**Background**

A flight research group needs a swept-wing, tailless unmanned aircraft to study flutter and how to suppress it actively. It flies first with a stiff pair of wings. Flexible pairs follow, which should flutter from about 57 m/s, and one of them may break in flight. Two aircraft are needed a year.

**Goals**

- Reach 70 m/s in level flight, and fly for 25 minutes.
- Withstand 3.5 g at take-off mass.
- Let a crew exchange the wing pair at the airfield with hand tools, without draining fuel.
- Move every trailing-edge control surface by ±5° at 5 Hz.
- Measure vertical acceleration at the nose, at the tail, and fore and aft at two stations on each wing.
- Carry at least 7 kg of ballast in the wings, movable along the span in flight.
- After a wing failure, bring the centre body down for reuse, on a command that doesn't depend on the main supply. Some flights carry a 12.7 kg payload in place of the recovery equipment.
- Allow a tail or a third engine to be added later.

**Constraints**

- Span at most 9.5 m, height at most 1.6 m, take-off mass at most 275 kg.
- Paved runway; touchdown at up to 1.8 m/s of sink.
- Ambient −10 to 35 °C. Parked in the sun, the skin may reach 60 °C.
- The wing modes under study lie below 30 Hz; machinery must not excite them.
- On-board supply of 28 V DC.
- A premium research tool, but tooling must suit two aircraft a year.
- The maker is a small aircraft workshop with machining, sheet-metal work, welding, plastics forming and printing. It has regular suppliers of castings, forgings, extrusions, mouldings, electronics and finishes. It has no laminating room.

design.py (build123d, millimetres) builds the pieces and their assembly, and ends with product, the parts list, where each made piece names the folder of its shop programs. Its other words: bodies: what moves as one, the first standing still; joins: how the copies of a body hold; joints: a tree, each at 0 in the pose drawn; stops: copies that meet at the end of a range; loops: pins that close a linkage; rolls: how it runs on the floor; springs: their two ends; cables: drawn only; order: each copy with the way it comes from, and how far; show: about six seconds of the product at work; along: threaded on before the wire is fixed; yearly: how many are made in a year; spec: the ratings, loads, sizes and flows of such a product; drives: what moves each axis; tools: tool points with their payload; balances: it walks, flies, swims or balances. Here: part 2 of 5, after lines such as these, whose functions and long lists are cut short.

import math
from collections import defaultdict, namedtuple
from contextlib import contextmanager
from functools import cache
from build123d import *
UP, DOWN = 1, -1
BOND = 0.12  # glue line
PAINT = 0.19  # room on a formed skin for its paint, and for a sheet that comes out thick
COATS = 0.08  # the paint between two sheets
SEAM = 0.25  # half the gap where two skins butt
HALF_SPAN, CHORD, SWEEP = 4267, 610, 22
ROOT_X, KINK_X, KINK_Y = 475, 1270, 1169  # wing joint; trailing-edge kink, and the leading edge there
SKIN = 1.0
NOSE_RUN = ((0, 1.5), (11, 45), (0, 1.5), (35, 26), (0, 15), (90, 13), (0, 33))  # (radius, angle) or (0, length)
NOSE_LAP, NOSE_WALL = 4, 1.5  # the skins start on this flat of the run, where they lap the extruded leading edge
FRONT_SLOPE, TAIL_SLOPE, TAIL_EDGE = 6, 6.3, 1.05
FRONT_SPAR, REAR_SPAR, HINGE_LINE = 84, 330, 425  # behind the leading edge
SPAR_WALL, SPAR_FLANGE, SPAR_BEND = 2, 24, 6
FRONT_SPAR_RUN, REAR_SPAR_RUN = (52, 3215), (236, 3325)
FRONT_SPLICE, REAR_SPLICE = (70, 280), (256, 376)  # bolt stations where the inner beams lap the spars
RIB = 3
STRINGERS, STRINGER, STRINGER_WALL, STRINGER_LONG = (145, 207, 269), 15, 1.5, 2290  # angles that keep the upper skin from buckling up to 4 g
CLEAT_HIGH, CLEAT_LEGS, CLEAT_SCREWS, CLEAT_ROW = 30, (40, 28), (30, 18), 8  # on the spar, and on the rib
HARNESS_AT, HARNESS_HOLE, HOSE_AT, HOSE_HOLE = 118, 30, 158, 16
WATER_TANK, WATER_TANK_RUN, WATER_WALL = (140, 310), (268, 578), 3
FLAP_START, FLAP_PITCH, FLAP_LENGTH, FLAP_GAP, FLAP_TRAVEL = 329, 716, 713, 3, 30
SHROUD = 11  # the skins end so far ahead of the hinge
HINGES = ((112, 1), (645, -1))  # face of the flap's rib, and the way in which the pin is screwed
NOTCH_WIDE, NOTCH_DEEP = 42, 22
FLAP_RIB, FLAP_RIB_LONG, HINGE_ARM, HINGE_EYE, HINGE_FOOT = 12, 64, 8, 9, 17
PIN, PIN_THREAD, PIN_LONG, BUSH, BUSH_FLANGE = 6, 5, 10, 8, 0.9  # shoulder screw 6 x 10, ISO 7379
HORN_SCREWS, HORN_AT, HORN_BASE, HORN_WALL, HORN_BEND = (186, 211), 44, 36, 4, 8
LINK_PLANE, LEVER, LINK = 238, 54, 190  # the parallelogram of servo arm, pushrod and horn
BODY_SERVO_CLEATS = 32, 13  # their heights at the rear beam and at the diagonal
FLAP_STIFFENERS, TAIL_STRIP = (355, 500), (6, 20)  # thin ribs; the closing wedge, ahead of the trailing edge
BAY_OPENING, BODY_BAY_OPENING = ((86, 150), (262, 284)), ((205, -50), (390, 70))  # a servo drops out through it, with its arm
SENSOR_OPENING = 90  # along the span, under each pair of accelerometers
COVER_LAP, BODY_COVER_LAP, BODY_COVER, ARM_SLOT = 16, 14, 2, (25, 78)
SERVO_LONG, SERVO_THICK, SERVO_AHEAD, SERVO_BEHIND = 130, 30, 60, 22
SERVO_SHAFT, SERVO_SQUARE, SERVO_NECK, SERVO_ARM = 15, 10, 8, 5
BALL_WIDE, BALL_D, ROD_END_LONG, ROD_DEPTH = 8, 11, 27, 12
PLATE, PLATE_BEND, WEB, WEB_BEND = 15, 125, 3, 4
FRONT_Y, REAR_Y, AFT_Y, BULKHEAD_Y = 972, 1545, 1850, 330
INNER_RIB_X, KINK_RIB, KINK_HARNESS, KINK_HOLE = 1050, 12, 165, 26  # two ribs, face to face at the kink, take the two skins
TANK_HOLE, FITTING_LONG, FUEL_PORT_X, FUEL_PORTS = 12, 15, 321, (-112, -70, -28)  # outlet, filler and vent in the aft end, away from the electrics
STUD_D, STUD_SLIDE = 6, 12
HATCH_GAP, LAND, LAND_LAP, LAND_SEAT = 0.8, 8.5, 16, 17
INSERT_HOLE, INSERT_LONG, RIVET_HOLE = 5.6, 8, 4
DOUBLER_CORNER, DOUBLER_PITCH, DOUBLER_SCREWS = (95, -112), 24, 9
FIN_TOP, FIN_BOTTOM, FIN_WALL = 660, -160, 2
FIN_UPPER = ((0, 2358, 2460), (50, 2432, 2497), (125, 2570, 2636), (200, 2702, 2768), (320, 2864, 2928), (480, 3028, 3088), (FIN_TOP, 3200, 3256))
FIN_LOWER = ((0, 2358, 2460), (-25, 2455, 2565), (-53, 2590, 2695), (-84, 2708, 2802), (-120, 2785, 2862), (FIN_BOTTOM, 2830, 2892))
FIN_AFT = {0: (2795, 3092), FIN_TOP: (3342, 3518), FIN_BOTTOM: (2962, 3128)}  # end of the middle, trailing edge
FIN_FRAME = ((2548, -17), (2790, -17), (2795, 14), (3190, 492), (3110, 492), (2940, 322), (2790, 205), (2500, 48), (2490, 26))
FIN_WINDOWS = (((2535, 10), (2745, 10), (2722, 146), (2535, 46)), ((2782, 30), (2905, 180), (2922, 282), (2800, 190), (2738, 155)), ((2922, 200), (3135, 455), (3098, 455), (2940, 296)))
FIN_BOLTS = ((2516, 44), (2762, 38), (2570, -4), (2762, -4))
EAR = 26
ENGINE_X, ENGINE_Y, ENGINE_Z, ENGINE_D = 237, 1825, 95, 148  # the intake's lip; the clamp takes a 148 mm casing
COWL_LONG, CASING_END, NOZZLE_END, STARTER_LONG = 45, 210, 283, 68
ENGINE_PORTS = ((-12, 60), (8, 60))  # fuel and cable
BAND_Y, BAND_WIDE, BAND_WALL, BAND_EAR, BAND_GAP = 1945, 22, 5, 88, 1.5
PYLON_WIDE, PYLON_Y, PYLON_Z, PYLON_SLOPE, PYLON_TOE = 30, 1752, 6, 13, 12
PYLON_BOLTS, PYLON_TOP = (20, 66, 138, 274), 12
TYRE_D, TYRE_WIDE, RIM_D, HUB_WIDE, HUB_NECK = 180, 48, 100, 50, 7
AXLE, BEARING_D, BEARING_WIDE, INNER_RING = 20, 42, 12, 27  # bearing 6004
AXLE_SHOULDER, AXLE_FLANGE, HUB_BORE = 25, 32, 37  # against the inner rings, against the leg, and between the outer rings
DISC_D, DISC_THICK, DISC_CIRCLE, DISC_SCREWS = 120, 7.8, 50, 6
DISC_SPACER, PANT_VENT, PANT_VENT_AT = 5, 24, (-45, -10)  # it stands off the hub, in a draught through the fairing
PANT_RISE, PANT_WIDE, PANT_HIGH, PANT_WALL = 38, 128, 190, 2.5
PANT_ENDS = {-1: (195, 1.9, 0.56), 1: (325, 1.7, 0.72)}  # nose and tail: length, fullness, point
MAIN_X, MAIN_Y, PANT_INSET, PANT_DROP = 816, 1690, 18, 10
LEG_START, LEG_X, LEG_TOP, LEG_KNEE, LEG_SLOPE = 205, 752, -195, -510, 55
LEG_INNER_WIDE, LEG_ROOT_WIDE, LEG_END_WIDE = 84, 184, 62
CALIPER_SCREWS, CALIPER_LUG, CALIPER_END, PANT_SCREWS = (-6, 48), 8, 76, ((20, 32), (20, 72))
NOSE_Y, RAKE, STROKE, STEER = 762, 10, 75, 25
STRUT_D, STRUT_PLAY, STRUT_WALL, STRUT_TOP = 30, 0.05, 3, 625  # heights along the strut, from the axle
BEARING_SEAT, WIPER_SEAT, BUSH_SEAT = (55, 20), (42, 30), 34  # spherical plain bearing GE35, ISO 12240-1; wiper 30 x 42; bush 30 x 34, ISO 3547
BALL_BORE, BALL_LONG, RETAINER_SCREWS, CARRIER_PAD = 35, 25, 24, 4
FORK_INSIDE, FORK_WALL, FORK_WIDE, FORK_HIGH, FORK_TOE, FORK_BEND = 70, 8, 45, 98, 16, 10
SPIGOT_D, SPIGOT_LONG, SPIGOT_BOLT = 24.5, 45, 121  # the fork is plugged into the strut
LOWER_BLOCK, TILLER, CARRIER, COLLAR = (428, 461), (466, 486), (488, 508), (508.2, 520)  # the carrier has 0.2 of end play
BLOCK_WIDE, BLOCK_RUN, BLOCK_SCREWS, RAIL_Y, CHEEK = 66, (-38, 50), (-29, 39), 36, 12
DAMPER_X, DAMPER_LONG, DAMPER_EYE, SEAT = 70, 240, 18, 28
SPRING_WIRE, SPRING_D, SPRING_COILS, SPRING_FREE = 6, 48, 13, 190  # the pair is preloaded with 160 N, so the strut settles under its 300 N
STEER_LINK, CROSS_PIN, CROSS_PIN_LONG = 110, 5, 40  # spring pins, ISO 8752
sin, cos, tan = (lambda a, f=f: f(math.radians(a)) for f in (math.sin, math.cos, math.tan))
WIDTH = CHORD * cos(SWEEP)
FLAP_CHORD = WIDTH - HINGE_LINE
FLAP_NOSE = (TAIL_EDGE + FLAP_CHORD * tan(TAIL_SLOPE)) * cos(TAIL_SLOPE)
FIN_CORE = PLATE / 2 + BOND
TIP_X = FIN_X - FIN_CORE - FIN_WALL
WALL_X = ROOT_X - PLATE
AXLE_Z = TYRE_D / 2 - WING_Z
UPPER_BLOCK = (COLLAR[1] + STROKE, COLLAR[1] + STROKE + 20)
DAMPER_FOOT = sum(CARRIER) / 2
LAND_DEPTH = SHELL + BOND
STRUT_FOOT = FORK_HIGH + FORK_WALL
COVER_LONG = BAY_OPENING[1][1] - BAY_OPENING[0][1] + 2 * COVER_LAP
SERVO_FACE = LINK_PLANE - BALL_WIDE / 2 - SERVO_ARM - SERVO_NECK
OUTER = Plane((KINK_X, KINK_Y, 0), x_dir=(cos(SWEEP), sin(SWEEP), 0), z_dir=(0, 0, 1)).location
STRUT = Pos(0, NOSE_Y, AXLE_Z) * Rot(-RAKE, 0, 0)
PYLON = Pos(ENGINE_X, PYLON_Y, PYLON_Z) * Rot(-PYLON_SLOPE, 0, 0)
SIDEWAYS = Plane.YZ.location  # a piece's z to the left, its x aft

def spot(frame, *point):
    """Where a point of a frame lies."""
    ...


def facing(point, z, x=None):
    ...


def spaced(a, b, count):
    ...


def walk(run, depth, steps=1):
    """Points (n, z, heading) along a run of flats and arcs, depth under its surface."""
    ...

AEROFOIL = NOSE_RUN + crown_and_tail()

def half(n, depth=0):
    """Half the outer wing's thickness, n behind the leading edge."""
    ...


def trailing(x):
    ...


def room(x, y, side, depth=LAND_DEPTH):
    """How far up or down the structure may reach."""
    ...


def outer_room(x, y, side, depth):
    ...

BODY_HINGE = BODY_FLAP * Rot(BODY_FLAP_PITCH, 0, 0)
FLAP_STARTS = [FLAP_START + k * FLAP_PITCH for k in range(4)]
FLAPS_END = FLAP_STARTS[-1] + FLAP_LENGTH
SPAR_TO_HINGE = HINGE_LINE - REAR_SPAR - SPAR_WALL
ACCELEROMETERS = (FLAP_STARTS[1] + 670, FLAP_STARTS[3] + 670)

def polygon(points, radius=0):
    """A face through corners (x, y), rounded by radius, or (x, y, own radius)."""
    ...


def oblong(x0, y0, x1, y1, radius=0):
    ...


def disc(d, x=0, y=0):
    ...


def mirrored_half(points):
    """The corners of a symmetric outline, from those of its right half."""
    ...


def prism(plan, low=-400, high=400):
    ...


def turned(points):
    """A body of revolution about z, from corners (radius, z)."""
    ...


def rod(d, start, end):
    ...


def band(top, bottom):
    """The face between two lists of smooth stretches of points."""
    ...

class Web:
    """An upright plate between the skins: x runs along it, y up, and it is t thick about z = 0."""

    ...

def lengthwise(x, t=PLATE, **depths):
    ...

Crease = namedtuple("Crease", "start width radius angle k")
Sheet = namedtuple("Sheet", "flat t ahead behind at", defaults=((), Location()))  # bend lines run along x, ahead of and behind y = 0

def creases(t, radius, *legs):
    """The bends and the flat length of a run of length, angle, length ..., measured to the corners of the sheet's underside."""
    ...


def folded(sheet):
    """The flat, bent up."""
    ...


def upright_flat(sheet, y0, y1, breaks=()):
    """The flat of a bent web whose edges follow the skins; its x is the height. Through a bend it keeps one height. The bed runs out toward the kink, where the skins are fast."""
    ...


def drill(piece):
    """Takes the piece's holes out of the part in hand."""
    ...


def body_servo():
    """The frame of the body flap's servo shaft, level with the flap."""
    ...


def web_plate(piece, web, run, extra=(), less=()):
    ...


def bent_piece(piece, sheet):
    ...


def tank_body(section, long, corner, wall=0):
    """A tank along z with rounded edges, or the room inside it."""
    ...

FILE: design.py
# ---------------------------------------------------------------- Wing


def on_outer(s, n, z=0):
    return spot(OUTER, s, n, z)


def along_wing(x, n):
    """The distance along the leading edge of the point at x that lies n behind it."""
    return (x - KINK_X + n * sin(SWEEP)) / cos(SWEEP)


def aerofoil_edges(depth):
    points = [p[:2] for p in walk(AEROFOIL, depth, 2)]
    return [Edge.make_three_point_arc(*points[2 * k:2 * k + 3]) if radius else Edge.make_line(points[2 * k], points[2 * k + 2]) for k, (radius, _) in enumerate(AEROFOIL)]


def wing_skin_plan(side):
    """Outline and openings of an outer skin, along and behind the leading edge."""
    root, tip, shroud = KINK_X + SEAM, TIP_X - SEAM, HINGE_LINE - SHROUD
    with BuildSketch() as plan:
        add(polygon([(along_wing(x, n), n) for x, n in ((root, -1), (tip, -1), (tip, WIDTH + 1), (root, WIDTH + 1))]))
        add(oblong(FLAP_START - FLAP_GAP, shroud, FLAPS_END + FLAP_GAP, WIDTH + 20, 2), mode=Mode.SUBTRACT)
        if side == UP:
            for y, _ in FIN_BOLTS[:2]:
                add(OUTER.inverse() * oblong(TIP_X - PLATE - 1, y - EAR / 2 - 1, TIP_X + 10, y + EAR / 2 + 1, 1), mode=Mode.SUBTRACT)
        for s in FLAP_STARTS * (side == DOWN):
            (x0, n0), (x1, n1) = BAY_OPENING
            add(oblong(s + x0, n0, s + x1, n1, 10), mode=Mode.SUBTRACT)
        for s in ACCELEROMETERS * (side == DOWN):
            add(oblong(s - SENSOR_OPENING / 2, n0, s + SENSOR_OPENING / 2, n1, 10), mode=Mode.SUBTRACT)
    return plan.face()


def wing_skin(piece, side):
    outer, inner = aerofoil_edges(0)[NOSE_LAP:], aerofoil_edges(SKIN)[NOSE_LAP:]
    section = Face(Wire([*outer, *inner, Edge.make_line(outer[0] @ 0, inner[0] @ 0), Edge.make_line(outer[-1] @ 1, inner[-1] @ 1)]))
    plan = wing_skin_plan(side)
    with BuildPart() as skin_part:
        extrude(Plane((-10, 0, 0), x_dir=(0, 1, 0), z_dir=(side, 0, 0)) * section, amount=HALF_SPAN, dir=(1, 0, 0))
        add(prism(plan), mode=Mode.INTERSECT)
        drill(piece)
    return skin_part.part


@cache
def make_upper_skin_left():
    return wing_skin("Upper skin left", UP)


@cache
def make_lower_skin_left():
    return wing_skin("Lower skin left", DOWN)


def leading_edge_section():
    """The nose of the aerofoil, with a lip for each skin. x runs aft, y up."""
    under = SKIN + BOND
    outside, (lip, back), inside = aerofoil_edges(0)[:NOSE_LAP], (aerofoil_edges(depth)[NOSE_LAP] for depth in (under, under + NOSE_WALL)), aerofoil_edges(NOSE_WALL)[:NOSE_LAP - 1]
    root = walk(AEROFOIL, NOSE_WALL + 0.3, 2)[2 * NOSE_LAP - 1][:2]
    upper = [*outside[1:], Edge.make_line(outside[-1] @ 1, lip @ 0), lip, Edge.make_line(lip @ 1, back @ 1), back, Edge.make_three_point_arc(inside[-1] @ 1, root, back @ 0), *inside[1:]]
    fronts = [Edge.make_line(run[0] @ 1, (run[0] @ 1) - Vector(0, 2 * (run[0] @ 1).Y)) for run in (outside, inside)]
    return Face(Wire([*upper, *(edge.mirror(Plane.XZ) for edge in upper), *fronts]))


LEADING_EDGE_RUN = along_wing(KINK_X + SEAM, 0), along_wing(TIP_X - SEAM, 0)


def make_leading_edge():
    """An extrusion, mitred at both ends."""
    with BuildPart() as edge:
        extrude(Plane.YZ * leading_edge_section(), amount=HALF_SPAN, dir=(1, 0, 0))
        add(prism(polygon([(LEADING_EDGE_RUN[end] + n * tan(SWEEP), n) for end, n in ((0, -5), (1, -5), (1, 50), (0, 50))])), mode=Mode.INTERSECT)
    return edge.part


def stringer_seat(n):
    """A stringer's heel in a rib's plane: x aft along the skin, y down from it."""
    rise = half(n + STRINGER, SKIN + BOND) - half(n, SKIN + BOND)
    return Pos(n, half(n, SKIN + BOND)) * Rot(180, 0, -math.degrees(math.atan(rise / STRINGER)))


def make_stringer():
    with BuildPart() as angle:
        with BuildSketch():
            Rectangle(STRINGER, STRINGER_WALL, align=Align.MIN)
            Rectangle(STRINGER_WALL, STRINGER, align=Align.MIN)
        extrude(amount=STRINGER_LONG / 2, both=True)
    return angle.part


CLEATS = {"Swept cleat": 90 - SWEEP, "Square cleat": 90}


def cleat_sheet(piece):
    """Ties a rib to a spar or beam; x runs along its corner."""
    bends, end = creases(WEB, WEB_BEND, CLEAT_LEGS[0], CLEATS[piece], CLEAT_LEGS[1])
    return Sheet(oblong(-CLEAT_HIGH / 2, 0, CLEAT_HIGH / 2, end, 3), WEB, bends, (), Pos(0, -CLEAT_LEGS[0], 0))


def make_swept_cleat():
    return bent_piece("Swept cleat", cleat_sheet("Swept cleat"))


def make_square_cleat():
    return bent_piece("Square cleat", cleat_sheet("Square cleat"))


def spar_sheet(n, run, slope, way):
    """A channel whose flanges lie along the skins and point forward (-1) or aft (1)."""
    bends, end = creases(SPAR_WALL, SPAR_BEND, half(n, SKIN + BOND), 90 + slope, SPAR_FLANGE)
    return Sheet(oblong(-way * run[0], -end, -way * run[1], end), SPAR_WALL, bends, bends, facing((0, n, 0), (0, way, 0), (-way, 0, 0)))


def front_spar_sheet():
    return spar_sheet(FRONT_SPAR, FRONT_SPAR_RUN, FRONT_SLOPE, -1)


def rear_spar_sheet():
    return spar_sheet(REAR_SPAR, REAR_SPAR_RUN, TAIL_SLOPE, 1)


def make_front_spar():
    return bent_piece("Front spar", front_spar_sheet())


def make_rear_spar():
    return bent_piece("Rear spar", rear_spar_sheet())


def beam_sheet(y, n, end, windows):
    """An inner beam: it leaves the root rib square at y, and is rolled round to lap the spar, with its front face n behind the leading edge."""
    start, front = ROOT_X + PLATE, y - PLATE / 2
    knee = (front - KINK_Y - n * cos(SWEEP)) / sin(SWEEP)
    first = on_outer(knee, n).X - start
    bends, length = creases(PLATE, PLATE_BEND, first, SWEEP, end - knee)
    sheet = Sheet(None, PLATE, bends, (), facing((start, front, 0), (0, 1, 0), (0, 0, 1)))
    face, limit = upright_flat(sheet, 0, length, [length - end + along_wing(KINK_X, n) if knee < 0 else KINK_X - start])
    with BuildSketch() as flat:
        add(face)
        for y0, y1 in windows:
            add(polygon([(limit(v, side) - side * PLATE, v) for v, side in ((y0, DOWN), (y1, DOWN), (y1, UP), (y0, UP))], 10), mode=Mode.SUBTRACT)
    return sheet._replace(flat=flat.face())


@cache
def front_beam_sheet():
    return beam_sheet(FRONT_Y, FRONT_SPAR, FRONT_SPLICE[1] + 18, [(v, v + 72) for v in range(95, 640, 88)])


@cache
def rear_beam_sheet():
    return beam_sheet(REAR_Y, REAR_SPAR - PLATE, REAR_SPLICE[1] + 18, [(42, 82), (148, 202), *((v, v + 72) for v in range(218, 600, 88))])


def make_front_beam_left():
    return bent_piece("Front beam left", front_beam_sheet())


def make_rear_beam_left():
    return bent_piece("Rear beam left", rear_beam_sheet())


def diagonal_ends():
    """Where the diagonal's front face meets the root rib and the rear beam."""
    a, b = (spot(BODY_HINGE, x, -SPAR_TO_HINGE - WEB, 0) for x in (0, FLAP_LENGTH))
    way = Vector(b.X - a.X, b.Y - a.Y).normalized()
    return [Vector(a.X, a.Y) + way * d for d in ((ROOT_X + PLATE - a.X) / way.X, (REAR_Y + PLATE / 2 - a.Y) / way.Y)]


def diagonal_sheet():
    a, b = diagonal_ends()
    way, long = (b - a).normalized(), (b - a).length
    angle = way.get_angle(Vector(1, 0, 0))
    (ahead, end), (behind, start) = creases(WEB, WEB_BEND, long / 2, angle, 52), creases(WEB, WEB_BEND, long / 2, 90 - angle, 36)
    sheet = Sheet(None, WEB, ahead, behind, facing((a + b) / 2, (-way.Y, way.X, 0), (0, 0, 1)))
    face, limit = upright_flat(sheet, -start, end)
    with BuildSketch() as flat:
        add(face)
        with Locations([((limit(v, UP) + limit(v, DOWN)) / 2, v) for v in (-40, 20, 80, 140)]):
            Circle(12, mode=Mode.SUBTRACT)
    return sheet._replace(flat=flat.face())


def make_diagonal_left():
    return bent_piece("Diagonal left", diagonal_sheet())


def station_at(x, n):
    """The station y of the point at x that lies n behind the leading edge."""
    return on_outer(along_wing(x, n), n).Y


def harness_hole(x, n):
    """Where the harness passes the rib at x."""
    return Vector(x, station_at(x, n), lengthwise(x, RIB).middle(station_at(x, n)))


HARNESS_HOLES = harness_hole(INNER_RIB_X, HARNESS_AT + 8), harness_hole(KINK_X, KINK_HARNESS)
KINK_WEBS = {"Kink rib": lengthwise(KINK_X - KINK_RIB / 2, KINK_RIB), "Splice rib": lengthwise(KINK_X + KINK_RIB / 2, KINK_RIB, top=SKIN + BOND, bottom=SKIN + BOND, within=outer_room)}
SEAM_WEB = lengthwise(KINK_X, KINK_RIB, top=LAND_DEPTH, bottom=LAND_DEPTH, within=lambda x, *rest: room(min(x, KINK_X - SEAM), *rest))


def between_beams(web):
    return station_at(web.at.position.X + web.t / 2, FRONT_SPAR + PLATE) + BOND, REAR_Y - PLATE / 2


def make_inner_rib():
    web, (_, harness, height) = lengthwise(INNER_RIB_X, RIB), HARNESS_HOLES[0]
    ends = spaced(harness + 28, between_beams(web)[1] - 4, 3)
    return web_plate("Inner rib", web, between_beams(web), less=[disc(HARNESS_HOLE, harness, height), *(web.window(a, b - 12, 12, 10) for a, b in zip(ends, ends[1:]))])


def kink_rib(piece):
    """It closes the torsion box, and hands the skins' shear to the two beams."""
    web, (_, harness, height) = KINK_WEBS[piece], HARNESS_HOLES[1]
    return web_plate(piece, web, between_beams(web), less=[disc(KINK_HOLE, harness + step, height) for step in (0, 44, 88, 130)])


def make_kink_rib():
    return kink_rib("Kink rib")


def make_splice_rib():
    return kink_rib("Splice rib")


def make_kink_nose_rib():
    """Lies under the seam, and backs its sealant; so does the tail rib."""
    return web_plate("Kink nose rib", SEAM_WEB, (station_at(KINK_X + KINK_RIB / 2, 34), station_at(KINK_X - KINK_RIB / 2, FRONT_SPAR) - BOND))


def make_kink_tail_rib():
    return web_plate("Kink tail rib", SEAM_WEB, (REAR_Y + PLATE / 2 + BOND, trailing(KINK_X) - 45))


def rib_outline(n0, n1):
    return band(*([[(n, side * half(n, SKIN + BOND)) for n in spaced(n0, n1, 12)]] for side in (UP, DOWN)))


def wing_rib(piece, lightening, slots=()):
    with BuildPart() as rib:
        with BuildSketch():
            add(rib_outline(FRONT_SPAR + BOND, REAR_SPAR - BOND))
            add([disc(d, n) for n, d in ((HARNESS_AT, HARNESS_HOLE), (HOSE_AT, HOSE_HOLE), *lightening)] + [*slots], mode=Mode.SUBTRACT)
            for n in STRINGERS:
                add(stringer_seat(n) * polygon(((-BOND, -2), (STRINGER + 2, -2), (STRINGER + 2, STRINGER_WALL + BOND), (4, STRINGER_WALL + BOND), (4, STRINGER + 0.5), (-BOND, STRINGER + 0.5))), mode=Mode.SUBTRACT)
        extrude(amount=RIB / 2, both=True)
        drill(piece)
    return rib.part


def make_wing_rib():
    return wing_rib("Wing rib", ((190, 26), (238, 36), (299, 32)))


def shaft_slot(n):
    """Open below, for the servo's shaft."""
    r = SERVO_SHAFT / 2 + 1
    return oblong(n - r, -60, n + r, r, r - 0.5)


def make_servo_rib():
    return wing_rib("Servo rib", ((299, 28),), [shaft_slot(HINGE_LINE - LINK)])


BODY_SERVO_WEB = Web(body_servo() * Pos(2 * LINK_PLANE - SERVO_FACE - RIB / 2, 0, 0) * SIDEWAYS, RIB, bottom=LAND_DEPTH + LAND + BOND)


def body_servo_rib_front(w):
    """Where a face of the rib meets the rear beam, at the cleat's height."""
    start = spot(BODY_SERVO_WEB.at, 0, BODY_SERVO_CLEATS[0], w)
    return (REAR_Y + PLATE / 2 - start.Y) / axes(BODY_SERVO_WEB.at)[0].Y


def make_body_servo_rib():
    """It spans from the rear beam to the diagonal."""
    end, doubler = LINK - SPAR_TO_HINGE - WEB - 2, LINK + DOUBLER_CORNER[1] - 16
    notch = oblong(doubler, BODY_SERVO_WEB.edge(end, UP) - LAND, end + 10, 100, 3)
    return web_plate("Body servo rib", BODY_SERVO_WEB, (round(body_servo_rib_front(RIB / 2)) + 5, end), less=[shaft_slot(0), notch, disc(36, -40, 40), disc(24, 18, 34)])


def make_closing_rib():
    with BuildPart() as rib:
        with BuildSketch():
            add(polygon([(n, side * half(n, SKIN + BOND)) for n, side in ((REAR_SPAR + 30, DOWN), (WIDTH - 16, DOWN), (WIDTH - 16, UP), (REAR_SPAR + 30, UP))]))
        extrude(amount=RIB / 2, both=True)
    return rib.part


def make_tip_rib():
    web = lengthwise(TIP_X - PLATE / 2, top=SKIN + BOND, bottom=SKIN + BOND)
    ears = [polygon(((y - EAR / 2, 0), (y + EAR / 2, 0), (y + EAR / 2, z + EAR / 2, EAR / 2 - 1), (y - EAR / 2, z + EAR / 2, EAR / 2 - 1))) for y, z in FIN_BOLTS[:2]]
    return web_plate("Tip rib", web, (2410, 2935), ears, [web.window(*span, 12, 9) for span in ((2495, 2545), (2595, 2650), (2664, 2722))])


def water_tank_body(wall=0):
    (n0, n1), crown = WATER_TANK, AEROFOIL[-2][0]
    n, z, heading = walk(NOSE_RUN, 0)[-1]
    centre = (n + crown * sin(heading), z - crown * cos(heading))
    with BuildSketch() as section:
        add(oblong(n0 + wall, -50, n1 - wall - 16, 50))
        add(disc(2 * (crown - SKIN - BOND - wall), centre[0], -centre[1]), mode=Mode.INTERSECT)
        add(disc(2 * (crown - SKIN - STRINGER - 1.5 - wall), *centre), mode=Mode.INTERSECT)
        fillet(section.vertices(), 14 - wall)
    return tank_body(section.face(), WATER_TANK_RUN[1] - WATER_TANK_RUN[0], 10, wall)


def make_water_tank():
    outside, inside = water_tank_body(), water_tank_body(WATER_WALL)
    with BuildPart() as tank:
        add(outside)
        add(inside, mode=Mode.SUBTRACT)
        drill("Water tank")
    return tank.part


def under_wing(s, n):
    """A frame on the outer wing's lower surface, z out of it."""
    slope = (half(n + 1) - half(n - 1)) / 2
    return facing((s, n, -half(n)), (0, -slope, -1), (1, 0, 0))


COVERS = {"Servo cover left": BAY_OPENING[1][0] - BAY_OPENING[0][0], "Sensor cover": SENSOR_OPENING}  # the opening's length along the span


def cover_sheet(piece):
    """Rolled to the wing's crown, from a narrow flat along its edge."""
    radius, lead = AEROFOIL[-2][0] + COATS, 1
    wide, angle = COVERS[piece] / 2 + 10, math.degrees((COVER_LONG - 2 * lead) / (radius + SKIN / 2))
    at = Pos(0, 0, -radius) * Rot(angle / 2, 0, 0) * Pos(0, -lead, radius)
    return Sheet(oblong(-wide, 0, wide, COVER_LONG), SKIN, [Crease(lead, COVER_LONG - 2 * lead, radius, -angle, 0.5)], (), at)


def servo_cover_slot(middle=0):
    """Open at the side, so that the cover comes off past the pushrod."""
    ((x0, n0), (x1, n1)), (wide, long) = BAY_OPENING, ARM_SLOT
    return Pos(LINK_PLANE - (x0 + x1) / 2, middle + (n0 + n1) / 2 - HINGE_LINE + LINK) * oblong(-wide / 2, -long / 2, 2 * wide, long / 2, 6)


def make_sensor_cover():
    return bent_piece("Sensor cover", cover_sheet("Sensor cover"))


def make_servo_cover_left():
    slot = prism(servo_cover_slot())
    with BuildPart() as cover:
        add(folded(cover_sheet("Servo cover left")))
        add(slot, mode=Mode.SUBTRACT)
        drill("Servo cover left")
    return cover.part


# ---------------------------------------------------------------- Flaps and their drives

FLANK = (FLAP_CHORD - FLAP_NOSE * sin(TAIL_SLOPE)) / cos(TAIL_SLOPE)
UNDER_FLAP = Rot(TAIL_SLOPE, 0, 0) * Pos(0, 0, -FLAP_NOSE)  # in the lower flank, y aft along it
OVER_FLAP = Rot(-TAIL_SLOPE, 0, 0) * Pos(0, 0, FLAP_NOSE)


def flap_skin_sheet():
    radius, angle = FLAP_NOSE - SKIN, 180 + 2 * TAIL_SLOPE
    nose = Crease(FLANK / 2, math.radians(angle) * (radius + SKIN / 2), radius, angle, 0.5)
    with BuildSketch() as flat:
        add(oblong(-FLAP_LENGTH, -FLANK / 2, 0, nose.start + nose.width + FLANK))
        for face, way in HINGES:
            add(oblong(-face, nose.start - NOTCH_DEEP, way * NOTCH_WIDE - face, nose.start + nose.width + NOTCH_DEEP, 2), mode=Mode.SUBTRACT)
    return Sheet(flat.face(), SKIN, [nose], (), UNDER_FLAP * Pos(0, FLANK / 2, 0) * Rot(0, 0, 180))


def make_flap_skin():
    return bent_piece("Flap skin", flap_skin_sheet())


def flap_rib(piece, t, long, hole):
    r = FLAP_NOSE - SKIN - BOND
    with BuildPart() as rib:
        with BuildSketch():
            with BuildLine():
                nose = ThreePointArc((r * sin(TAIL_SLOPE), r * cos(TAIL_SLOPE)), (-r, 0), (r * sin(TAIL_SLOPE), -r * cos(TAIL_SLOPE)))
                end = r / cos(TAIL_SLOPE) - long * tan(TAIL_SLOPE)
                Polyline(nose @ 1, (long, -end), (long, end), nose @ 0)
            make_face()
            if hole:
                Circle(hole / 2, mode=Mode.SUBTRACT)
        extrude(amount=t / 2, both=True)
        drill(piece)
    return rib.part


def make_flap_rib():
    return flap_rib("Flap rib", FLAP_RIB, FLAP_RIB_LONG, 0)


def make_flap_end_rib():
    return flap_rib("Flap end rib", RIB, FLAP_CHORD - TAIL_STRIP[1] - 1, 6)


def tail_strip_corners():
    near, far = ((FLAP_CHORD - ahead, (FLAP_NOSE - SKIN - BOND) / cos(TAIL_SLOPE) - (FLAP_CHORD - ahead) * tan(TAIL_SLOPE)) for ahead in TAIL_STRIP)
    return (far[0], -far[1]), (near[0], -near[1]), near, far


def make_tail_strip():
    """Bonded between the flanks, it closes the flap to a torsion tube."""
    with BuildPart() as strip:
        extrude(polygon(tail_strip_corners()), amount=FLAP_LENGTH / 2, both=True)
    return strip.part


def make_hinge_arm():
    with BuildPart() as arm:
        with BuildSketch():
            Circle(HINGE_EYE)
            add(polygon(((-SPAR_TO_HINGE, -HINGE_FOOT), (-SPAR_TO_HINGE + 22, -HINGE_FOOT), (0, 1 - HINGE_EYE), (0, HINGE_EYE - 1), (-SPAR_TO_HINGE + 22, HINGE_FOOT), (-SPAR_TO_HINGE, HINGE_FOOT)), 1))
            add(disc(12, -56), mode=Mode.SUBTRACT)
        extrude(amount=HINGE_ARM / 2, both=True)
        drill("Hinge arm")
    return arm.part


def horn_sheet():
    """The base lies under the flap; the blade reaches forward to below the hinge."""
    blade = LINK_PLANE - BALL_WIDE / 2
    eye = spot(UNDER_FLAP.inverse(), 0, 0, -LEVER)
    (bend,), tip = creases(HORN_WALL, HORN_BEND, blade - HORN_SCREWS[1], 90, -eye.Z)
    x, start, root = eye.Y - HORN_AT, HORN_SCREWS[0] - HORN_SCREWS[1] - 9, bend.start + bend.width + 2
    corners = ((-HORN_BASE / 2, start, 5), (HORN_BASE / 2, start, 5), (HORN_BASE / 2, root + 6, 4), (x + 3, tip + 10, 9), (x - 12, tip + 8, 8), (x - 9, tip - 9, 8), (-HORN_BASE / 2, root, 2))
    return Sheet(polygon(corners), HORN_WALL, [bend], (), UNDER_FLAP * facing((HORN_SCREWS[1], HORN_AT, 0), (0, 0, -1), (0, 1, 0)))


def make_horn_left():
    return bent_piece("Horn left", horn_sheet())


def make_servo_arm():
    with BuildPart() as arm:
        with BuildSketch():
            with BuildLine():
                hub, eye = CenterArc((0, 0), 13, -5, 190), CenterArc((0, -LEVER), 8, 185, 170)
                Line(hub @ 1, eye @ 0)
                Line(eye @ 1, hub @ 0)
            make_face()
            RectangleRounded(SERVO_SQUARE, SERVO_SQUARE, 1, mode=Mode.SUBTRACT)
        extrude(amount=SERVO_ARM / 2, both=True)
        drill("Servo arm")
    return arm.part


def servo_case(piece):
    """The shaft stands along z on the mounting face; the harness plugs into the socket on its front."""
    with BuildPart() as case:
        with BuildSketch():
            add(oblong(-SERVO_AHEAD, -SERVO_THICK / 2, SERVO_BEHIND, SERVO_THICK / 2, 4))
        extrude(amount=-SERVO_LONG)
        chamfer(case.edges().group_by(Axis.Z)[0], 1.5)
        add(rod(14, (-SERVO_AHEAD, 0, 20 - SERVO_LONG), (-SERVO_AHEAD - 9, 0, 20 - SERVO_LONG)))
        add(rod(SERVO_SHAFT + 0.06, (0, 0, 0), (0, 0, -25.5)), mode=Mode.SUBTRACT)
        drill(piece)
    return case.part


def servo_output(piece):
    with BuildPart() as output:
        add(rod(SERVO_SHAFT, (0, 0, -25), (0, 0, SERVO_NECK)))
        with BuildSketch(Plane.XY.offset(SERVO_NECK)):
            RectangleRounded(SERVO_SQUARE - 0.02, SERVO_SQUARE - 0.02, 1.5)
        extrude(amount=SERVO_ARM - 0.2)
        drill(piece)
    return output.part


def make_rod_end():
    with BuildPart() as end:
        Cylinder(9, 6)
        add(rod(7.8, (7, 0, 0), (ROD_END_LONG, 0, 0)))
        Sphere(BALL_D / 2 + 0.02, mode=Mode.SUBTRACT)
        add(rod(5, (ROD_END_LONG, 0, 0), (ROD_END_LONG - ROD_DEPTH - 3, 0, 0)), mode=Mode.SUBTRACT)
    return end.part


def make_rod_end_ball():
    with BuildPart() as ball:
        Sphere(BALL_D / 2)
        Box(BALL_D, BALL_D, BALL_WIDE, mode=Mode.INTERSECT)
        Cylinder(2.53, BALL_D, mode=Mode.SUBTRACT)
    return ball.part


def revolved(points, piece=None):
    with BuildPart() as part:
        with BuildSketch(Plane.XZ):
            add(polygon(points))
        revolve(axis=Axis.Z)
        drill(piece)
    return part.part


def ring(bore, outside, long):
    return revolved(((bore / 2, 0), (outside / 2, 0), (outside / 2, long), (bore / 2, long)))


def flanged_bush(bore, outside, long, flange_d, flange):
    return revolved(((bore / 2, -flange), (flange_d / 2, -flange), (flange_d / 2, 0), (outside / 2, 0), (outside / 2, long), (bore / 2, long)))


def make_hinge_bush():
    return flanged_bush(PIN + 0.03, BUSH + 0.05, HINGE_ARM, 12, BUSH_FLANGE)


def make_hinge_pin():
    """A shoulder screw; its shoulder seats at z = 0."""
    r, shoulder = PIN_THREAD / 2, PIN / 2 - 0.01
    with BuildPart() as pin:
        add(turned(((0, -9.5), (r - 0.5, -9.5), (r, -9), (r, 0), (shoulder, 0), (shoulder, PIN_LONG), (5, PIN_LONG), (5, PIN_LONG + 4.5), (0, PIN_LONG + 4.5))))
        with BuildSketch(Plane.XY.offset(PIN_LONG + 4.5)):
            RegularPolygon(1.5, 6, major_radius=False)
        extrude(amount=-2.5, mode=Mode.SUBTRACT)
    return pin.part


def make_cross_pin():
    r, long = CROSS_PIN / 2 + 0.04, CROSS_PIN_LONG
    return revolved(((r - 1, 0), (r - 0.5, 0), (r, 1), (r, long - 1), (r - 0.5, long), (r - 1, long)))


def make_tank_bush():
    """The nipple squeezes its wall by a sixth."""
    r = TANK_HOLE / 2
    return revolved(((3.6, -5.5), (r, -5.5), (r + 1, -3.5), (r, -3.5), (r, 0), (r + 2, 0), (r + 2, 2), (3.6, 2)))


BARB = ((3.4, -8.5), (4.6, -5.5), (4, -5.5), (4, 2), (7, 2))  # catches behind the bush


NIPPLE = ((7, 4), (5.5, 4), (5.5, FITTING_LONG - 1), (4.5, FITTING_LONG), (2, FITTING_LONG))  # a cap nut clamps the hose


def make_tank_fitting():
    return revolved(((2, -8.5), *BARB, *NIPPLE))


def make_tank_valve():
    return revolved(((2, -8.5), *BARB, (7, FITTING_LONG - 3), (5.5, FITTING_LONG), (2, FITTING_LONG)))


def make_skin_port():
    """A filler or a vent. Its flange lies on the skin, whose outer face is at z = 0."""
    return revolved(((2, -22), (4, -22), (4, -11), (5, -11), (5, 0), (9, 0), (8, 2.5), (2, 2.5)))


def make_panel_unit(proud):
    """A switch or socket for a hole of 16; its flange lies on the skin."""
    return revolved(((0, -28), (7, -28), (7, -13), (8, -13), (8, 0), (11, 0), (11, 2), (8, 3), (8, proud), (5, proud), (5, 1), (0, 1)))


def make_threaded_insert():
    return ring(4, INSERT_HOLE + 0.06, INSERT_LONG)


def make_breakaway_rivet():
    """Its split shank catches under the land with a shallow barb, and lets go at 40 N."""
    r, grip = RIVET_HOLE / 2 - 0.05, PAINT + LAND_DEPTH + LAND + 0.15
    with BuildPart() as rivet:
        add(turned(((0, -grip - 3.5), (r - 0.5, -grip - 3.5), (r + 0.45, -grip - 0.6), (r, -grip), (r, 0), (4, 0), (4, 0.4), (3, 1.5), (1.8, 2.2), (0, 2.2))))
        with Locations((0, 0, -grip)):
            Box(1.2, 8, 14, mode=Mode.SUBTRACT)
    return rivet.part


def make_foot_stud():
    """A shoulder screw that stays in the tray; the slotted foot of a box slides under its head."""
    r, top = STUD_D / 2, WEB + 0.05
    with BuildPart() as stud:
        add(turned(((0, -5.5), (1.5, -5.5), (2, -5), (2, 0), (r, 0), (r, top), (4.5, top), (4.5, top + 3), (0, top + 3))))
        with BuildSketch(Plane.XY.offset(top + 3)):
            RegularPolygon(1.25, 6, major_radius=False)
        extrude(amount=-2, mode=Mode.SUBTRACT)
    return stud.part


def make_clinch_nut():
    return revolved(((2, -0.9), (2.7, -0.9), (2.7, 0), (3.95, 0), (3.95, 2), (2, 2)))


def make_grommet(hole):
    """For a wall of 3 mm, whose outer face lies at z = 0."""
    r, top, bottom = hole / 2, 0.15, -RIB - 0.15
    return revolved(((r - 2, bottom - 2), (r, bottom - 2), (r + 1, bottom), (r, bottom), (r, top), (r + 2, top), (r + 2, top + 2, 1.5), (r - 2, top + 2)))


# ---------------------------------------------------------------- Winglets: x aft, y up, z to the left


def fin_station(z):
    """Leading edge, start and end of the parallel middle, and trailing edge at a height."""
    rows, end = (FIN_UPPER, FIN_TOP) if z >= 0 else (FIN_LOWER, FIN_BOTTOM)
    k = max(i for i, row in enumerate(rows[:-1]) if abs(row[0]) <= abs(z))
    step = rows[k + 1][0] - rows[k][0]
    t = (z - rows[k][0]) / step

    def smooth(j):
        near = [(rows[max(i - 1, 0)], rows[min(i + 1, len(rows) - 1)]) for i in (k, k + 1)]
        p, q = (step * (b[j] - a[j]) / (b[0] - a[0]) for a, b in near)
        return (1 + 2 * t) * (1 - t) ** 2 * rows[k][j] + t * (1 - t) ** 2 * p + t * t * (3 - 2 * t) * rows[k + 1][j] + t * t * (t - 1) * q

    return smooth(1), smooth(2), *(a + (b - a) * z / end for a, b in zip(FIN_AFT[0], FIN_AFT[end]))


def fin_curve(z, lift, edge=BOND / 2):
    """One side of the winglet's core at a height, lifted by a wall's thickness."""
    front, start, end, back = fin_station(z)
    sweep = sum(abs(fin_station(z + dz)[0] - front) for dz in (-5, 5)) / 10
    low, high = edge + lift * math.hypot(1, 2 * FIN_CORE / (start - front) * math.hypot(1, sweep)), FIN_CORE + lift
    return [Edge.make_bezier((front, z, low), ((front + start) / 2, z, high), (start, z, high)), Edge.make_line((start, z, high), (end, z, high)),
            Edge.make_bezier((end, z, high), ((2 * end + back) / 3, z, high), (back, z, edge + lift))]


def fin_heights():
    return spaced(0, FIN_TOP, 33), spaced(0, FIN_BOTTOM, 32)


@cache
def make_winglet_half_left():
    def section(z):
        inner, outer = fin_curve(z, 0), fin_curve(z, FIN_WALL)
        return Face(Wire([*inner, Edge.make_line(inner[-1] @ 1, outer[-1] @ 1), *outer, Edge.make_line(outer[0] @ 0, inner[0] @ 0)]))

    with BuildPart() as shell:
        for heights in fin_heights():
            loft([section(z) for z in heights], clean=False)
        drill("Winglet half left")
    return shell.part


def make_winglet_frame():
    with BuildPart() as frame:
        with BuildSketch():
            add(polygon(FIN_FRAME, 5))
            add([polygon(window, 6) for window in FIN_WINDOWS], mode=Mode.SUBTRACT)
        extrude(amount=PLATE / 2, both=True)
        drill("Winglet frame")
    return frame.part


def fin_rib(z, into):
    """Closes the open end of a winglet."""
    def section(height):
        curve = [Pos(0, 0, -BOND) * edge for edge in fin_curve(height, 0)]
        nose, tail = curve[0].trim(0.08, 1), curve[2].trim(0, 0.88)
        side = [nose, curve[1], tail]
        other = [edge.mirror(Plane.XY) for edge in side]
        return Face(Wire([*side, Edge.make_line(tail @ 1, other[2] @ 1), *other, Edge.make_line(other[0] @ 0, nose @ 0)]))

    with BuildPart() as rib:
        loft([section(z), section(z + into)])
    return rib.part


def make_winglet_top_rib():
    return fin_rib(FIN_TOP, -8)


def make_winglet_bottom_rib():
    return fin_rib(FIN_BOTTOM, 6)


# ---------------------------------------------------------------- Engines: z aft from the intake's lip


def make_pylon():
    def base(v, up=0):
        return tuple(spot(PYLON, 0, v, up))[1:]

    heel, post = PYLON_BOLTS[-1] + 14, PYLON_BOLTS[-1] - 14
    corners = ((*base(0), 2), (*base(heel), 2), (*base(heel, PYLON_TOE), 4), (*base(post, PYLON_TOE), 7), (2000, PYLON_TOP, 10), (1926, PYLON_TOP, 6), (*base(158, PYLON_TOE), 9), (*base(0, PYLON_TOE), 8))
    with BuildPart() as pylon:
        with BuildSketch():
            add(polygon(corners))
        extrude(amount=PYLON_WIDE / 2, both=True)
        for side in (1, -1):
            extrude(Pos(0, 0, side * PYLON_WIDE / 2) * polygon(((1963, 2), (1963, -30), (1994, -37), (1991, 2)), 7), amount=-side * 8, mode=Mode.SUBTRACT)
        drill("Pylon")
    return pylon.part

def clamp_half(piece, side, extra=(), less=()):
    with BuildPart() as clamp:
        with BuildSketch() as profile:
            Circle(ENGINE_D / 2 + BAND_WALL + (side == DOWN))
            add(oblong(-BAND_EAR - 7, 0, BAND_EAR + 7, side * 11, 2))
            for face in extra:
                add(face)
            fillet([v for v in profile.vertices() if abs(math.hypot(v.X, v.Y) - ENGINE_D / 2 - BAND_WALL - (side == DOWN)) < 0.01 and side * v.Y > 5], 4.5)
            add(oblong(-120, side * BAND_GAP / 2, 120, side * 150), mode=Mode.INTERSECT)
            for face in (disc(ENGINE_D), *less):
                add(face, mode=Mode.SUBTRACT)
        extrude(amount=BAND_WIDE / 2, both=True)
        drill(piece)
    return clamp.part


def make_engine_cradle():
    fork, top = PYLON_WIDE / 2 + 0.1, PYLON_TOP - ENGINE_Z + 4.5
    slot = oblong(-fork, -150, fork, top - 1.5, 3.2)
    return clamp_half("Engine cradle", DOWN, [oblong(-fork - 9, top - 38, fork + 9, -60, 3)], [slot])


def make_engine_band():
    return clamp_half("Engine band", UP)


def make_engine_casing():
    r = ENGINE_D / 2
    with BuildPart() as casing:
        add(turned(((8, COWL_LONG), (r - 6, COWL_LONG), (r, COWL_LONG + 6, 3), (r, CASING_END - 36, 40), (56, CASING_END, 2), (8, CASING_END))))
        for y, z in ENGINE_PORTS:
            add(rod(10, (-r - 6, y, z), (-20, y, z)))
            add(rod(10, (r + 6, y, z), (20, y, z)))
    return casing.part


def make_engine_cowl():
    return revolved(((35, COWL_LONG), (35, 12, 10), (46, 0, 6), (66, 0, 15), (68, COWL_LONG)))


def make_engine_starter():
    with BuildPart() as starter:
        add(turned(((0, -STARTER_LONG), (11, -STARTER_LONG, 7), (17, -44, 20), (17, 8), (0, 8))))
        for angle in (90, 210, 330):
            add(Rot(0, 0, angle) * Solid.extrude(Pos(0, 1.5, 0) * (Plane.XZ * polygon(((14, -22), (52, -4), (52, 0), (14, 0)))), (0, -3, 0)))
    return starter.part


def make_engine_nozzle():
    return revolved(((44, CASING_END), (55, CASING_END), (55, CASING_END + 5), (45.2, CASING_END + 5), (45.2, CASING_END + 18), (35.2, NOZZLE_END), (34, NOZZLE_END), (44, CASING_END + 18)))


def make_engine_rotor():
    """Compressor wheel, shaft and turbine wheel."""
    with BuildPart() as rotor:
        add(turned(((0, 10), (7, 10), (10, 28), (22, COWL_LONG - 2), (7.95, COWL_LONG - 2), (7.95, CASING_END + 2), (24, CASING_END + 2), (24, CASING_END + 14), (4, CASING_END + 40), (0, CASING_END + 40))))
        for count, root, tip, z, chord, pitch in ((7, 5, 33, 27, 26, 55), (17, 22, 42.5, CASING_END + 8, 11, 48)):
            with PolarLocations((root + tip) / 2, count), Locations((0, 0, z)):
                Box(tip - root, chord, 1.2, rotation=(pitch, 0, 0))
    return rotor.part


def make_hose_clamp():
    with BuildPart() as clamp:
        add(ring_solid := turned(((ENGINE_D / 2, 0), (ENGINE_D / 2 + 0.7, 0), (ENGINE_D / 2 + 0.7, 12), (ENGINE_D / 2, 12))))
        with Locations((ring_solid.bounding_box().max.X + 3.7, 0, 6)):
            Box(8, 20, 12)
    return clamp.part


# ---------------------------------------------------------------- Wheels and gear

HUB_END = HUB_WIDE / 2
HUB_FACE = -HUB_END - HUB_NECK
DISC_FACE = HUB_FACE - DISC_SPACER
LEG_FACE = LEG_X + PLATE - MAIN_X  # the leg's outer face, from the middle of the wheel


def make_wheel_hub():
    r, seat, bore = RIM_D / 2, HUB_END - BEARING_WIDE, BEARING_D / 2 - 0.01
    return revolved(((bore, HUB_FACE), (29.5, HUB_FACE), (29.5, -HUB_END), (r + 6, -HUB_END), (r + 6, -22), (r, -22), (r, 22), (r + 6, 22), (r + 6, HUB_END), (r - 4, HUB_END), (r - 6, 8), (28.5, 8), (26.5, HUB_END),
                     (bore, HUB_END), (bore, seat), (HUB_BORE / 2, seat), (HUB_BORE / 2, -seat), (bore, -seat)), "Wheel hub")


def make_tyre():
    r, w = RIM_D / 2, TYRE_WIDE / 2
    return revolved(((r, -22), (r + 6, -22), (r + 16, -w, 20), (TYRE_D / 2, -w, 22), (TYRE_D / 2, w, 22), (r + 16, w, 20), (r + 6, 22), (r, 22)))


def make_bearing_inner_ring():
    return ring(AXLE, INNER_RING, BEARING_WIDE)


def make_bearing_outer_ring():
    return ring(INNER_RING + 0.1, BEARING_D, BEARING_WIDE)


def make_brake_disc():
    with BuildPart() as rotor:
        with BuildSketch():
            Circle(DISC_D / 2)
            Circle(17.5, mode=Mode.SUBTRACT)
            with PolarLocations(33, DISC_SCREWS):
                Circle(4, mode=Mode.SUBTRACT)
        extrude(amount=DISC_THICK)
        drill("Brake disc")
    return rotor.part


@cache
def make_brake_caliper_left():
    """In the wheel's frame: z along the axle, y up. It stands behind the leg, on whose edge its two lugs lie."""
    edge, (low, high), inboard = LEG_END_WIDE / 2, CALIPER_SCREWS, LEG_FACE - PLATE + 0.5
    with BuildPart() as caliper:
        extrude(Pos(0, 0, inboard) * polygon(((edge, low + 7), (CALIPER_END, low + 7, 8), (CALIPER_END, high - 7, 20), (edge, high - 7))), amount=-HUB_END - 1.5 - inboard)
        extrude(Pos(0, 0, inboard) * oblong(edge, low - 7, edge + CALIPER_LUG, high + 7), amount=PLATE - 1)
        add(rod(DISC_D + 3, (0, 0, DISC_FACE - DISC_THICK - 0.3), (0, 0, DISC_FACE + 0.3)), mode=Mode.SUBTRACT)
        drill("Brake caliper left")
    return caliper.part


def main_axle_line():
    r, shoulder, flange, end, start = AXLE / 2, AXLE_SHOULDER / 2, AXLE_FLANGE / 2, HUB_END - 0.5, LEG_FACE - PLATE + 2
    return ((r - 0.5, start), (r - 0.02, start + 0.48), (r - 0.02, LEG_FACE), (flange, LEG_FACE), (flange, LEG_FACE + 4), (shoulder, LEG_FACE + 8), (shoulder, -HUB_END), (r, -HUB_END), (r, end - 0.5), (r - 0.5, end))


def nose_axle_line():
    r, shoulder, end = AXLE / 2, AXLE_SHOULDER / 2, FORK_INSIDE / 2
    return ((shoulder - 0.5, -end), (shoulder, 0.5 - end), (shoulder, -HUB_END), (r, -HUB_END), (r, end - 0.8), (r - 0.5, end - 0.3))


def gear_tie_line():
    return ((9.5, -BLOCK_WIDE / 2), (10, 0.5 - BLOCK_WIDE / 2), (10, BLOCK_WIDE / 2 - 0.5), (9.5, BLOCK_WIDE / 2))


def shaft(piece, line):
    return revolved(((0, line[0][1]), *line, (0, line[-1][1])), piece)


def make_main_axle():
    return shaft("Main axle", main_axle_line())


def make_nose_axle():
    return shaft("Nose axle", nose_axle_line())


def make_gear_tie():
    return shaft("Gear tie", gear_tie_line())


SLEEVES = {"Bearing spacer": (AXLE + 0.1, AXLE_SHOULDER, HUB_WIDE - 2 * BEARING_WIDE), "Axle spacer": (AXLE + 0.1, AXLE_SHOULDER, FORK_INSIDE / 2 - HUB_END), "Damper spacer": (8.5, 18, DAMPER_X - DAMPER_EYE / 2 - BLOCK_WIDE / 2 - CHEEK), "Strut collar": (STRUT_D, 44, COLLAR[1] - COLLAR[0])}


def sleeve(piece):
    bore, outside, long = SLEEVES[piece]
    return lambda: revolved(((bore / 2, 0), (outside / 2 - 0.4, 0), (outside / 2, 0.4), (outside / 2, long - 0.4), (outside / 2 - 0.4, long), (bore / 2, long)), piece)


make_bearing_spacer, make_axle_spacer, make_damper_spacer, make_strut_collar = map(sleeve, SLEEVES)


def main_leg_sheet():
    """A leaf spring: level under the belly, then down and out, then upright at the axle."""
    slant = (LEG_TOP - PLATE - LEG_KNEE) / sin(LEG_SLOPE)
    (shoulder, knee), end = creases(PLATE, PLATE_BEND, LEG_X - slant * cos(LEG_SLOPE) - LEG_START, -LEG_SLOPE, slant, LEG_SLOPE - 90, LEG_KNEE - AXLE_Z + 22)
    inner, root, tip = LEG_INNER_WIDE / 2, LEG_ROOT_WIDE / 2, LEG_END_WIDE / 2
    corners = ((inner, 0, 10), (inner, ENGINE_X - LEG_START + 10), (root, WALL_X - LEG_START - 10, 40), (root, shoulder.start + shoulder.width + 2), (tip, knee.start - 2), (tip, end, 6))
    return Sheet(polygon(mirrored_half(corners)), PLATE, [shoulder, knee], (), facing((LEG_START, 0, LEG_TOP - PLATE), (0, 0, 1), (0, -1, 0)))


@cache
def make_main_leg():
    return bent_piece("Main leg", main_leg_sheet())


def make_nose_fork():
    """A flat bar, bent to a U."""
    def arch(wall):
        x, top, r = FORK_INSIDE / 2 + wall, FORK_HIGH + wall, FORK_BEND + wall
        return polygon(((-x, -FORK_TOE), (x, -FORK_TOE), (x, top, r), (-x, top, r)))

    with BuildPart() as fork:
        with BuildSketch(Plane.XZ):
            add(arch(FORK_WALL))
            add(arch(0), mode=Mode.SUBTRACT)
        extrude(amount=FORK_WIDE / 2, both=True)
        drill("Nose fork")
    return fork.part


def make_nose_strut():
    with BuildPart() as strut:
        with BuildSketch(Plane.XY.offset(STRUT_FOOT)):
            Circle((STRUT_D - STRUT_PLAY) / 2)
            Circle(STRUT_D / 2 - STRUT_WALL, mode=Mode.SUBTRACT)
        extrude(amount=STRUT_TOP - STRUT_FOOT)
        add(rod(SPIGOT_D, (0, 0, STRUT_FOOT), (0, 0, STRUT_FOOT + SPIGOT_LONG + 2)), mode=Mode.SUBTRACT)
        drill("Nose strut")
    return strut.part


def fork_spigot_line():
    r, top = SPIGOT_D / 2 - 0.02, STRUT_FOOT + SPIGOT_LONG
    return ((r - 1, FORK_HIGH), (r, FORK_HIGH + 1), (r, top - 1), (r - 1, top))


def make_fork_spigot():
    return shaft("Fork spigot", fork_spigot_line())


def pant_body(wall=0):
    """The teardrop of a wheel fairing, about the axle, or the room inside it."""
    def section(way, angle):
        long, fullness, point = PANT_ENDS[way]
        share, at = (1 - sin(angle) ** fullness) ** point, (0, way * (long - 1.3 * wall) * sin(angle), PANT_RISE)
        return Wire([Edge.make_ellipse((PANT_HIGH / 2 - wall) * share, (PANT_WIDE / 2 - wall) * share, Plane(at, x_dir=(0, 0, -1), z_dir=(0, 1, 0)))])

    return Solid.make_loft([section(-1, a) for a in spaced(87, 0, 10)] + [section(1, a) for a in spaced(0, 84, 14)[1:]])


def pant_half(piece, way, at, bosses, less):
    """The nose (-1) or tail (1) of a fairing, parted through the leg."""
    outside, inside = at * pant_body(), at * pant_body(PANT_WALL)
    with BuildPart() as pant:
        add(outside)
        add(inside, mode=Mode.SUBTRACT)
        add([rod(13, (x0, way * y, z), (x1, way * y, z)) for x0, x1, y, z in bosses])
        add([*less, prism(oblong(-120, way * SEAM, 120, -way * 400))], mode=Mode.SUBTRACT)
        drill(piece)
    return pant.part


def pant_boss(z):
    """How far from the fairing's middle the seat of its screw lies."""
    return round(PANT_WIDE / 2 * math.sqrt(1 - ((z - PANT_RISE) / (PANT_HIGH / 2)) ** 2)) + 1


def main_pant(piece, way):
    sheet = main_leg_sheet()
    bends = [bend._replace(radius=bend.radius - 1.5) for bend in sheet.ahead]
    gap = folded(Sheet(oblong(-LEG_END_WIDE / 2 - 5, 0, LEG_END_WIDE / 2 + 5, bends[1].start + bends[1].width + 21), PLATE + 3, bends, (), Pos(-MAIN_X, 0, -AXLE_Z) * sheet.at * Pos(0, 0, -1.5)))
    bosses = [(-pant_boss(z + PANT_DROP) - PANT_INSET, LEG_FACE - PLATE, y, z) for y, z in PANT_SCREWS]
    vent = rod(PANT_VENT, *((PANT_VENT_AT[0], way * y, PANT_VENT_AT[1]) for y in (100, 330)))
    return pant_half(piece, way, Pos(-PANT_INSET, 0, -PANT_DROP), bosses, [gap, vent, prism(oblong(-66, -94, 31, 110, 26), -120, -12)])


@cache
def make_main_fairing_nose_left():
    return main_pant("Main fairing nose left", -1)


@cache
def make_main_fairing_tail_left():
    return main_pant("Main fairing tail left", 1)


NOSE_PANT_SCREWS = ((13, 26), (13, 62))


def nose_pant(piece, way):
    level = Rot(RAKE, 0, 0)
    bosses = [(side * pant_boss(z), side * (FORK_INSIDE / 2 + FORK_WALL), y, z) for y, z in NOSE_PANT_SCREWS for side in (1, -1)]
    return pant_half(piece, way, level, bosses, [rod(STRUT_D + 3, (0, 0, FORK_HIGH), (0, 0, 200)), level * prism(oblong(-31, -94, 31, 94, 26), -120, -8)])


def make_nose_fairing_nose():
    return nose_pant("Nose fairing nose", -1)


def make_nose_fairing_tail():
    return nose_pant("Nose fairing tail", 1)


CHEEK_BOLTS = (-205, -110, 0, 62)


def make_gear_cheek():
    """Carries both strut bearings and the dampers' top; its raked edge keeps the carrier from turning."""
    def raked(y, h, *radius):
        return (*tuple(spot(STRUT, 0, y, h))[1:], *radius)

    back, top, front = FRONT_Y - PLATE / 2, DAMPER_FOOT + DAMPER_LONG, BLOCK_RUN[0] - 2
    corners = (raked(front, LOWER_BLOCK[0], 4), raked(BLOCK_RUN[1], LOWER_BLOCK[0]), (back, raked(BLOCK_RUN[1], LOWER_BLOCK[0])[1]), (back, CHEEK_BOLTS[-1] + 16), raked(-16, top + 16, 12),
               raked(front, UPPER_BLOCK[1] + 6, 10), raked(front, UPPER_BLOCK[0], 3), raked(RAIL_Y, UPPER_BLOCK[0], 3), raked(RAIL_Y, LOWER_BLOCK[1] - 1, 3), raked(front, LOWER_BLOCK[1] - 1, 3))
    windows = (((893, -218), (936, -218), (936, -100), (912, -100)), (raked(-16, UPPER_BLOCK[1] + 20), (936, -56), (936, 38), raked(-2, top - 26)))
    with BuildPart() as cheek:
        with BuildSketch():
            add(polygon(corners))
            add([polygon(window, 9) for window in windows], mode=Mode.SUBTRACT)
        extrude(amount=CHEEK / 2, both=True)
        drill("Gear cheek")
    return cheek.part


def bearing_block(piece, high, bores):
    with BuildPart() as block:
        with BuildSketch():
            add(oblong(-BLOCK_WIDE / 2, BLOCK_RUN[0], BLOCK_WIDE / 2, BLOCK_RUN[1], 2))
        extrude(amount=high)
        for d, deep in bores:
            add(rod(d, (0, 0, high), (0, 0, high - deep)), mode=Mode.SUBTRACT)
        drill(piece)
    return block.part


def make_lower_bearing_block():
    return bearing_block("Lower bearing block", LOWER_BLOCK[1] - LOWER_BLOCK[0], (BEARING_SEAT, WIPER_SEAT, (BUSH_SEAT, 40)))


def make_upper_bearing_block():
    return bearing_block("Upper bearing block", UPPER_BLOCK[1] - UPPER_BLOCK[0], ((BUSH_SEAT, 30),))


def make_spherical_bearing():
    r, outside, wide, proud = BALL_BORE / 2, BEARING_SEAT[0] / 2 + 0.005, BEARING_SEAT[1], (BALL_LONG - BEARING_SEAT[1]) / 2
    return revolved(((r, -proud), (19.8, -proud), (20.8, 0), (outside, 0), (outside, wide), (20.8, wide), (19.8, wide + proud), (r, wide + proud)))


def make_slide_bush():
    """Pressed into the spherical bearing; the strut slides and turns in it."""
    return ring(STRUT_D + 0.02, BALL_BORE + 0.05, BALL_LONG)


def make_strut_wiper():
    r, outside = (STRUT_D - STRUT_PLAY) / 2, WIPER_SEAT[0] / 2 + 0.02
    return revolved(((r, 0), (outside, 0), (outside, 7), (r + 1, 7), (r + 1, 2), (r, 1)))


def make_bearing_retainer():
    with BuildPart() as retainer:
        with BuildSketch():
            add(oblong(-BLOCK_WIDE / 2 + 1, BLOCK_RUN[0], BLOCK_WIDE / 2 - 1, -BLOCK_RUN[0], 4))
            Circle(WIPER_SEAT[0] / 2 + 1, mode=Mode.SUBTRACT)
        extrude(amount=WEB)
        drill("Bearing retainer")
    return retainer.part


def make_carrier_pad():
    """Slides on the cheeks' edges, and takes the steering's torque."""
    with BuildPart() as pad:
        with BuildSketch():
            RectangleRounded(BLOCK_WIDE + 2 * CHEEK + 8, CARRIER[1] - CARRIER[0], 2)
        extrude(amount=CARRIER_PAD)
        drill("Carrier pad")
    return pad.part


def make_strut_bush():
    return flanged_bush(STRUT_D + 0.02, BUSH_SEAT + 0.07, 19.5, 42, CARRIER[0] - TILLER[1])


CARRIER_BACK = RAIL_Y - 0.3 - CARRIER_PAD
TILLER_BLADE = CARRIER[0] + RIB - SERVO_NECK - SERVO_ARM  # underside of the blade, level with that of the servo arm


def make_tiller():
    high = TILLER[1] - TILLER[0]
    with BuildPart() as tiller:
        with BuildSketch():
            RectangleRounded(46, 46, 14)
        extrude(amount=high)
        with BuildSketch(Plane.XY.offset(TILLER_BLADE - TILLER[0])):
            add(polygon(((10, -22), (LEVER + 8, -8, 7), (LEVER + 8, 8, 7), (10, 22))))
        extrude(amount=TILLER[1] - TILLER_BLADE)
        Cylinder(STRUT_D / 2, 3 * high, mode=Mode.SUBTRACT)
        drill("Tiller")
    return tiller.part


def make_carrier():
    """Rides on the strut without turning: the dampers stand on it, and the steering servo in its pocket."""
    wide, front, nest = DAMPER_X - DAMPER_EYE / 2, -STEER_LINK - SERVO_AHEAD - 9, SERVO_THICK / 2 + 2
    corners = ((nest + 4, front, 6), (nest + 4, -40, 12), (wide, -14, 4), (wide, CARRIER_BACK, 4))
    with BuildPart() as carrier:
        with BuildSketch():
            add(polygon(mirrored_half(corners)))
            add([disc(BUSH_SEAT), disc(SERVO_SHAFT + 4, 0, -STEER_LINK)], mode=Mode.SUBTRACT)
        extrude(amount=CARRIER[1] - CARRIER[0])
        with BuildSketch(Plane.XY.offset(RIB)):
            add(oblong(-nest, front + 4, nest, -36, 5.5))
        extrude(amount=CARRIER[1] - CARRIER[0], mode=Mode.SUBTRACT)
        drill("Carrier")
    return carrier.part


def damper_end(points, z):
    with BuildPart() as end:
        add(turned(points))
        with BuildSketch(Plane.YZ):
            add(oblong(-11, z - 11 - 14 * bool(z), 11, z + 11 + 14 * (not z), 10))
            add(disc(8.1, 0, z), mode=Mode.SUBTRACT)
        extrude(amount=DAMPER_EYE / 2, both=True)
    return end.part


def make_damper_body():
    return damper_end(((0, 18), (14, 18), (14, SEAT - 4), (SPRING_D / 2, SEAT - 4), (SPRING_D / 2, SEAT), (16, SEAT), (16, 128), (6.03, 128), (6.03, 28), (0, 28)), 0)


def make_damper_rod():
    seat = DAMPER_LONG - SEAT
    return damper_end(((0, 106), (6, 106), (6, seat - 5), (16, seat - 5), (16, seat), (SPRING_D / 2, seat), (SPRING_D / 2, seat + 4), (12, seat + 4), (12, seat + 10), (0, seat + 10)), DAMPER_LONG)


def make_strut_spring():
    return ring(SPRING_D - 2 * SPRING_WIRE, SPRING_D, DAMPER_LONG - 2 * SEAT)


# ---------------------------------------------------------------- Sensors, boxes and fasteners

VANE_POST, VANE_HIGH = 22, 36
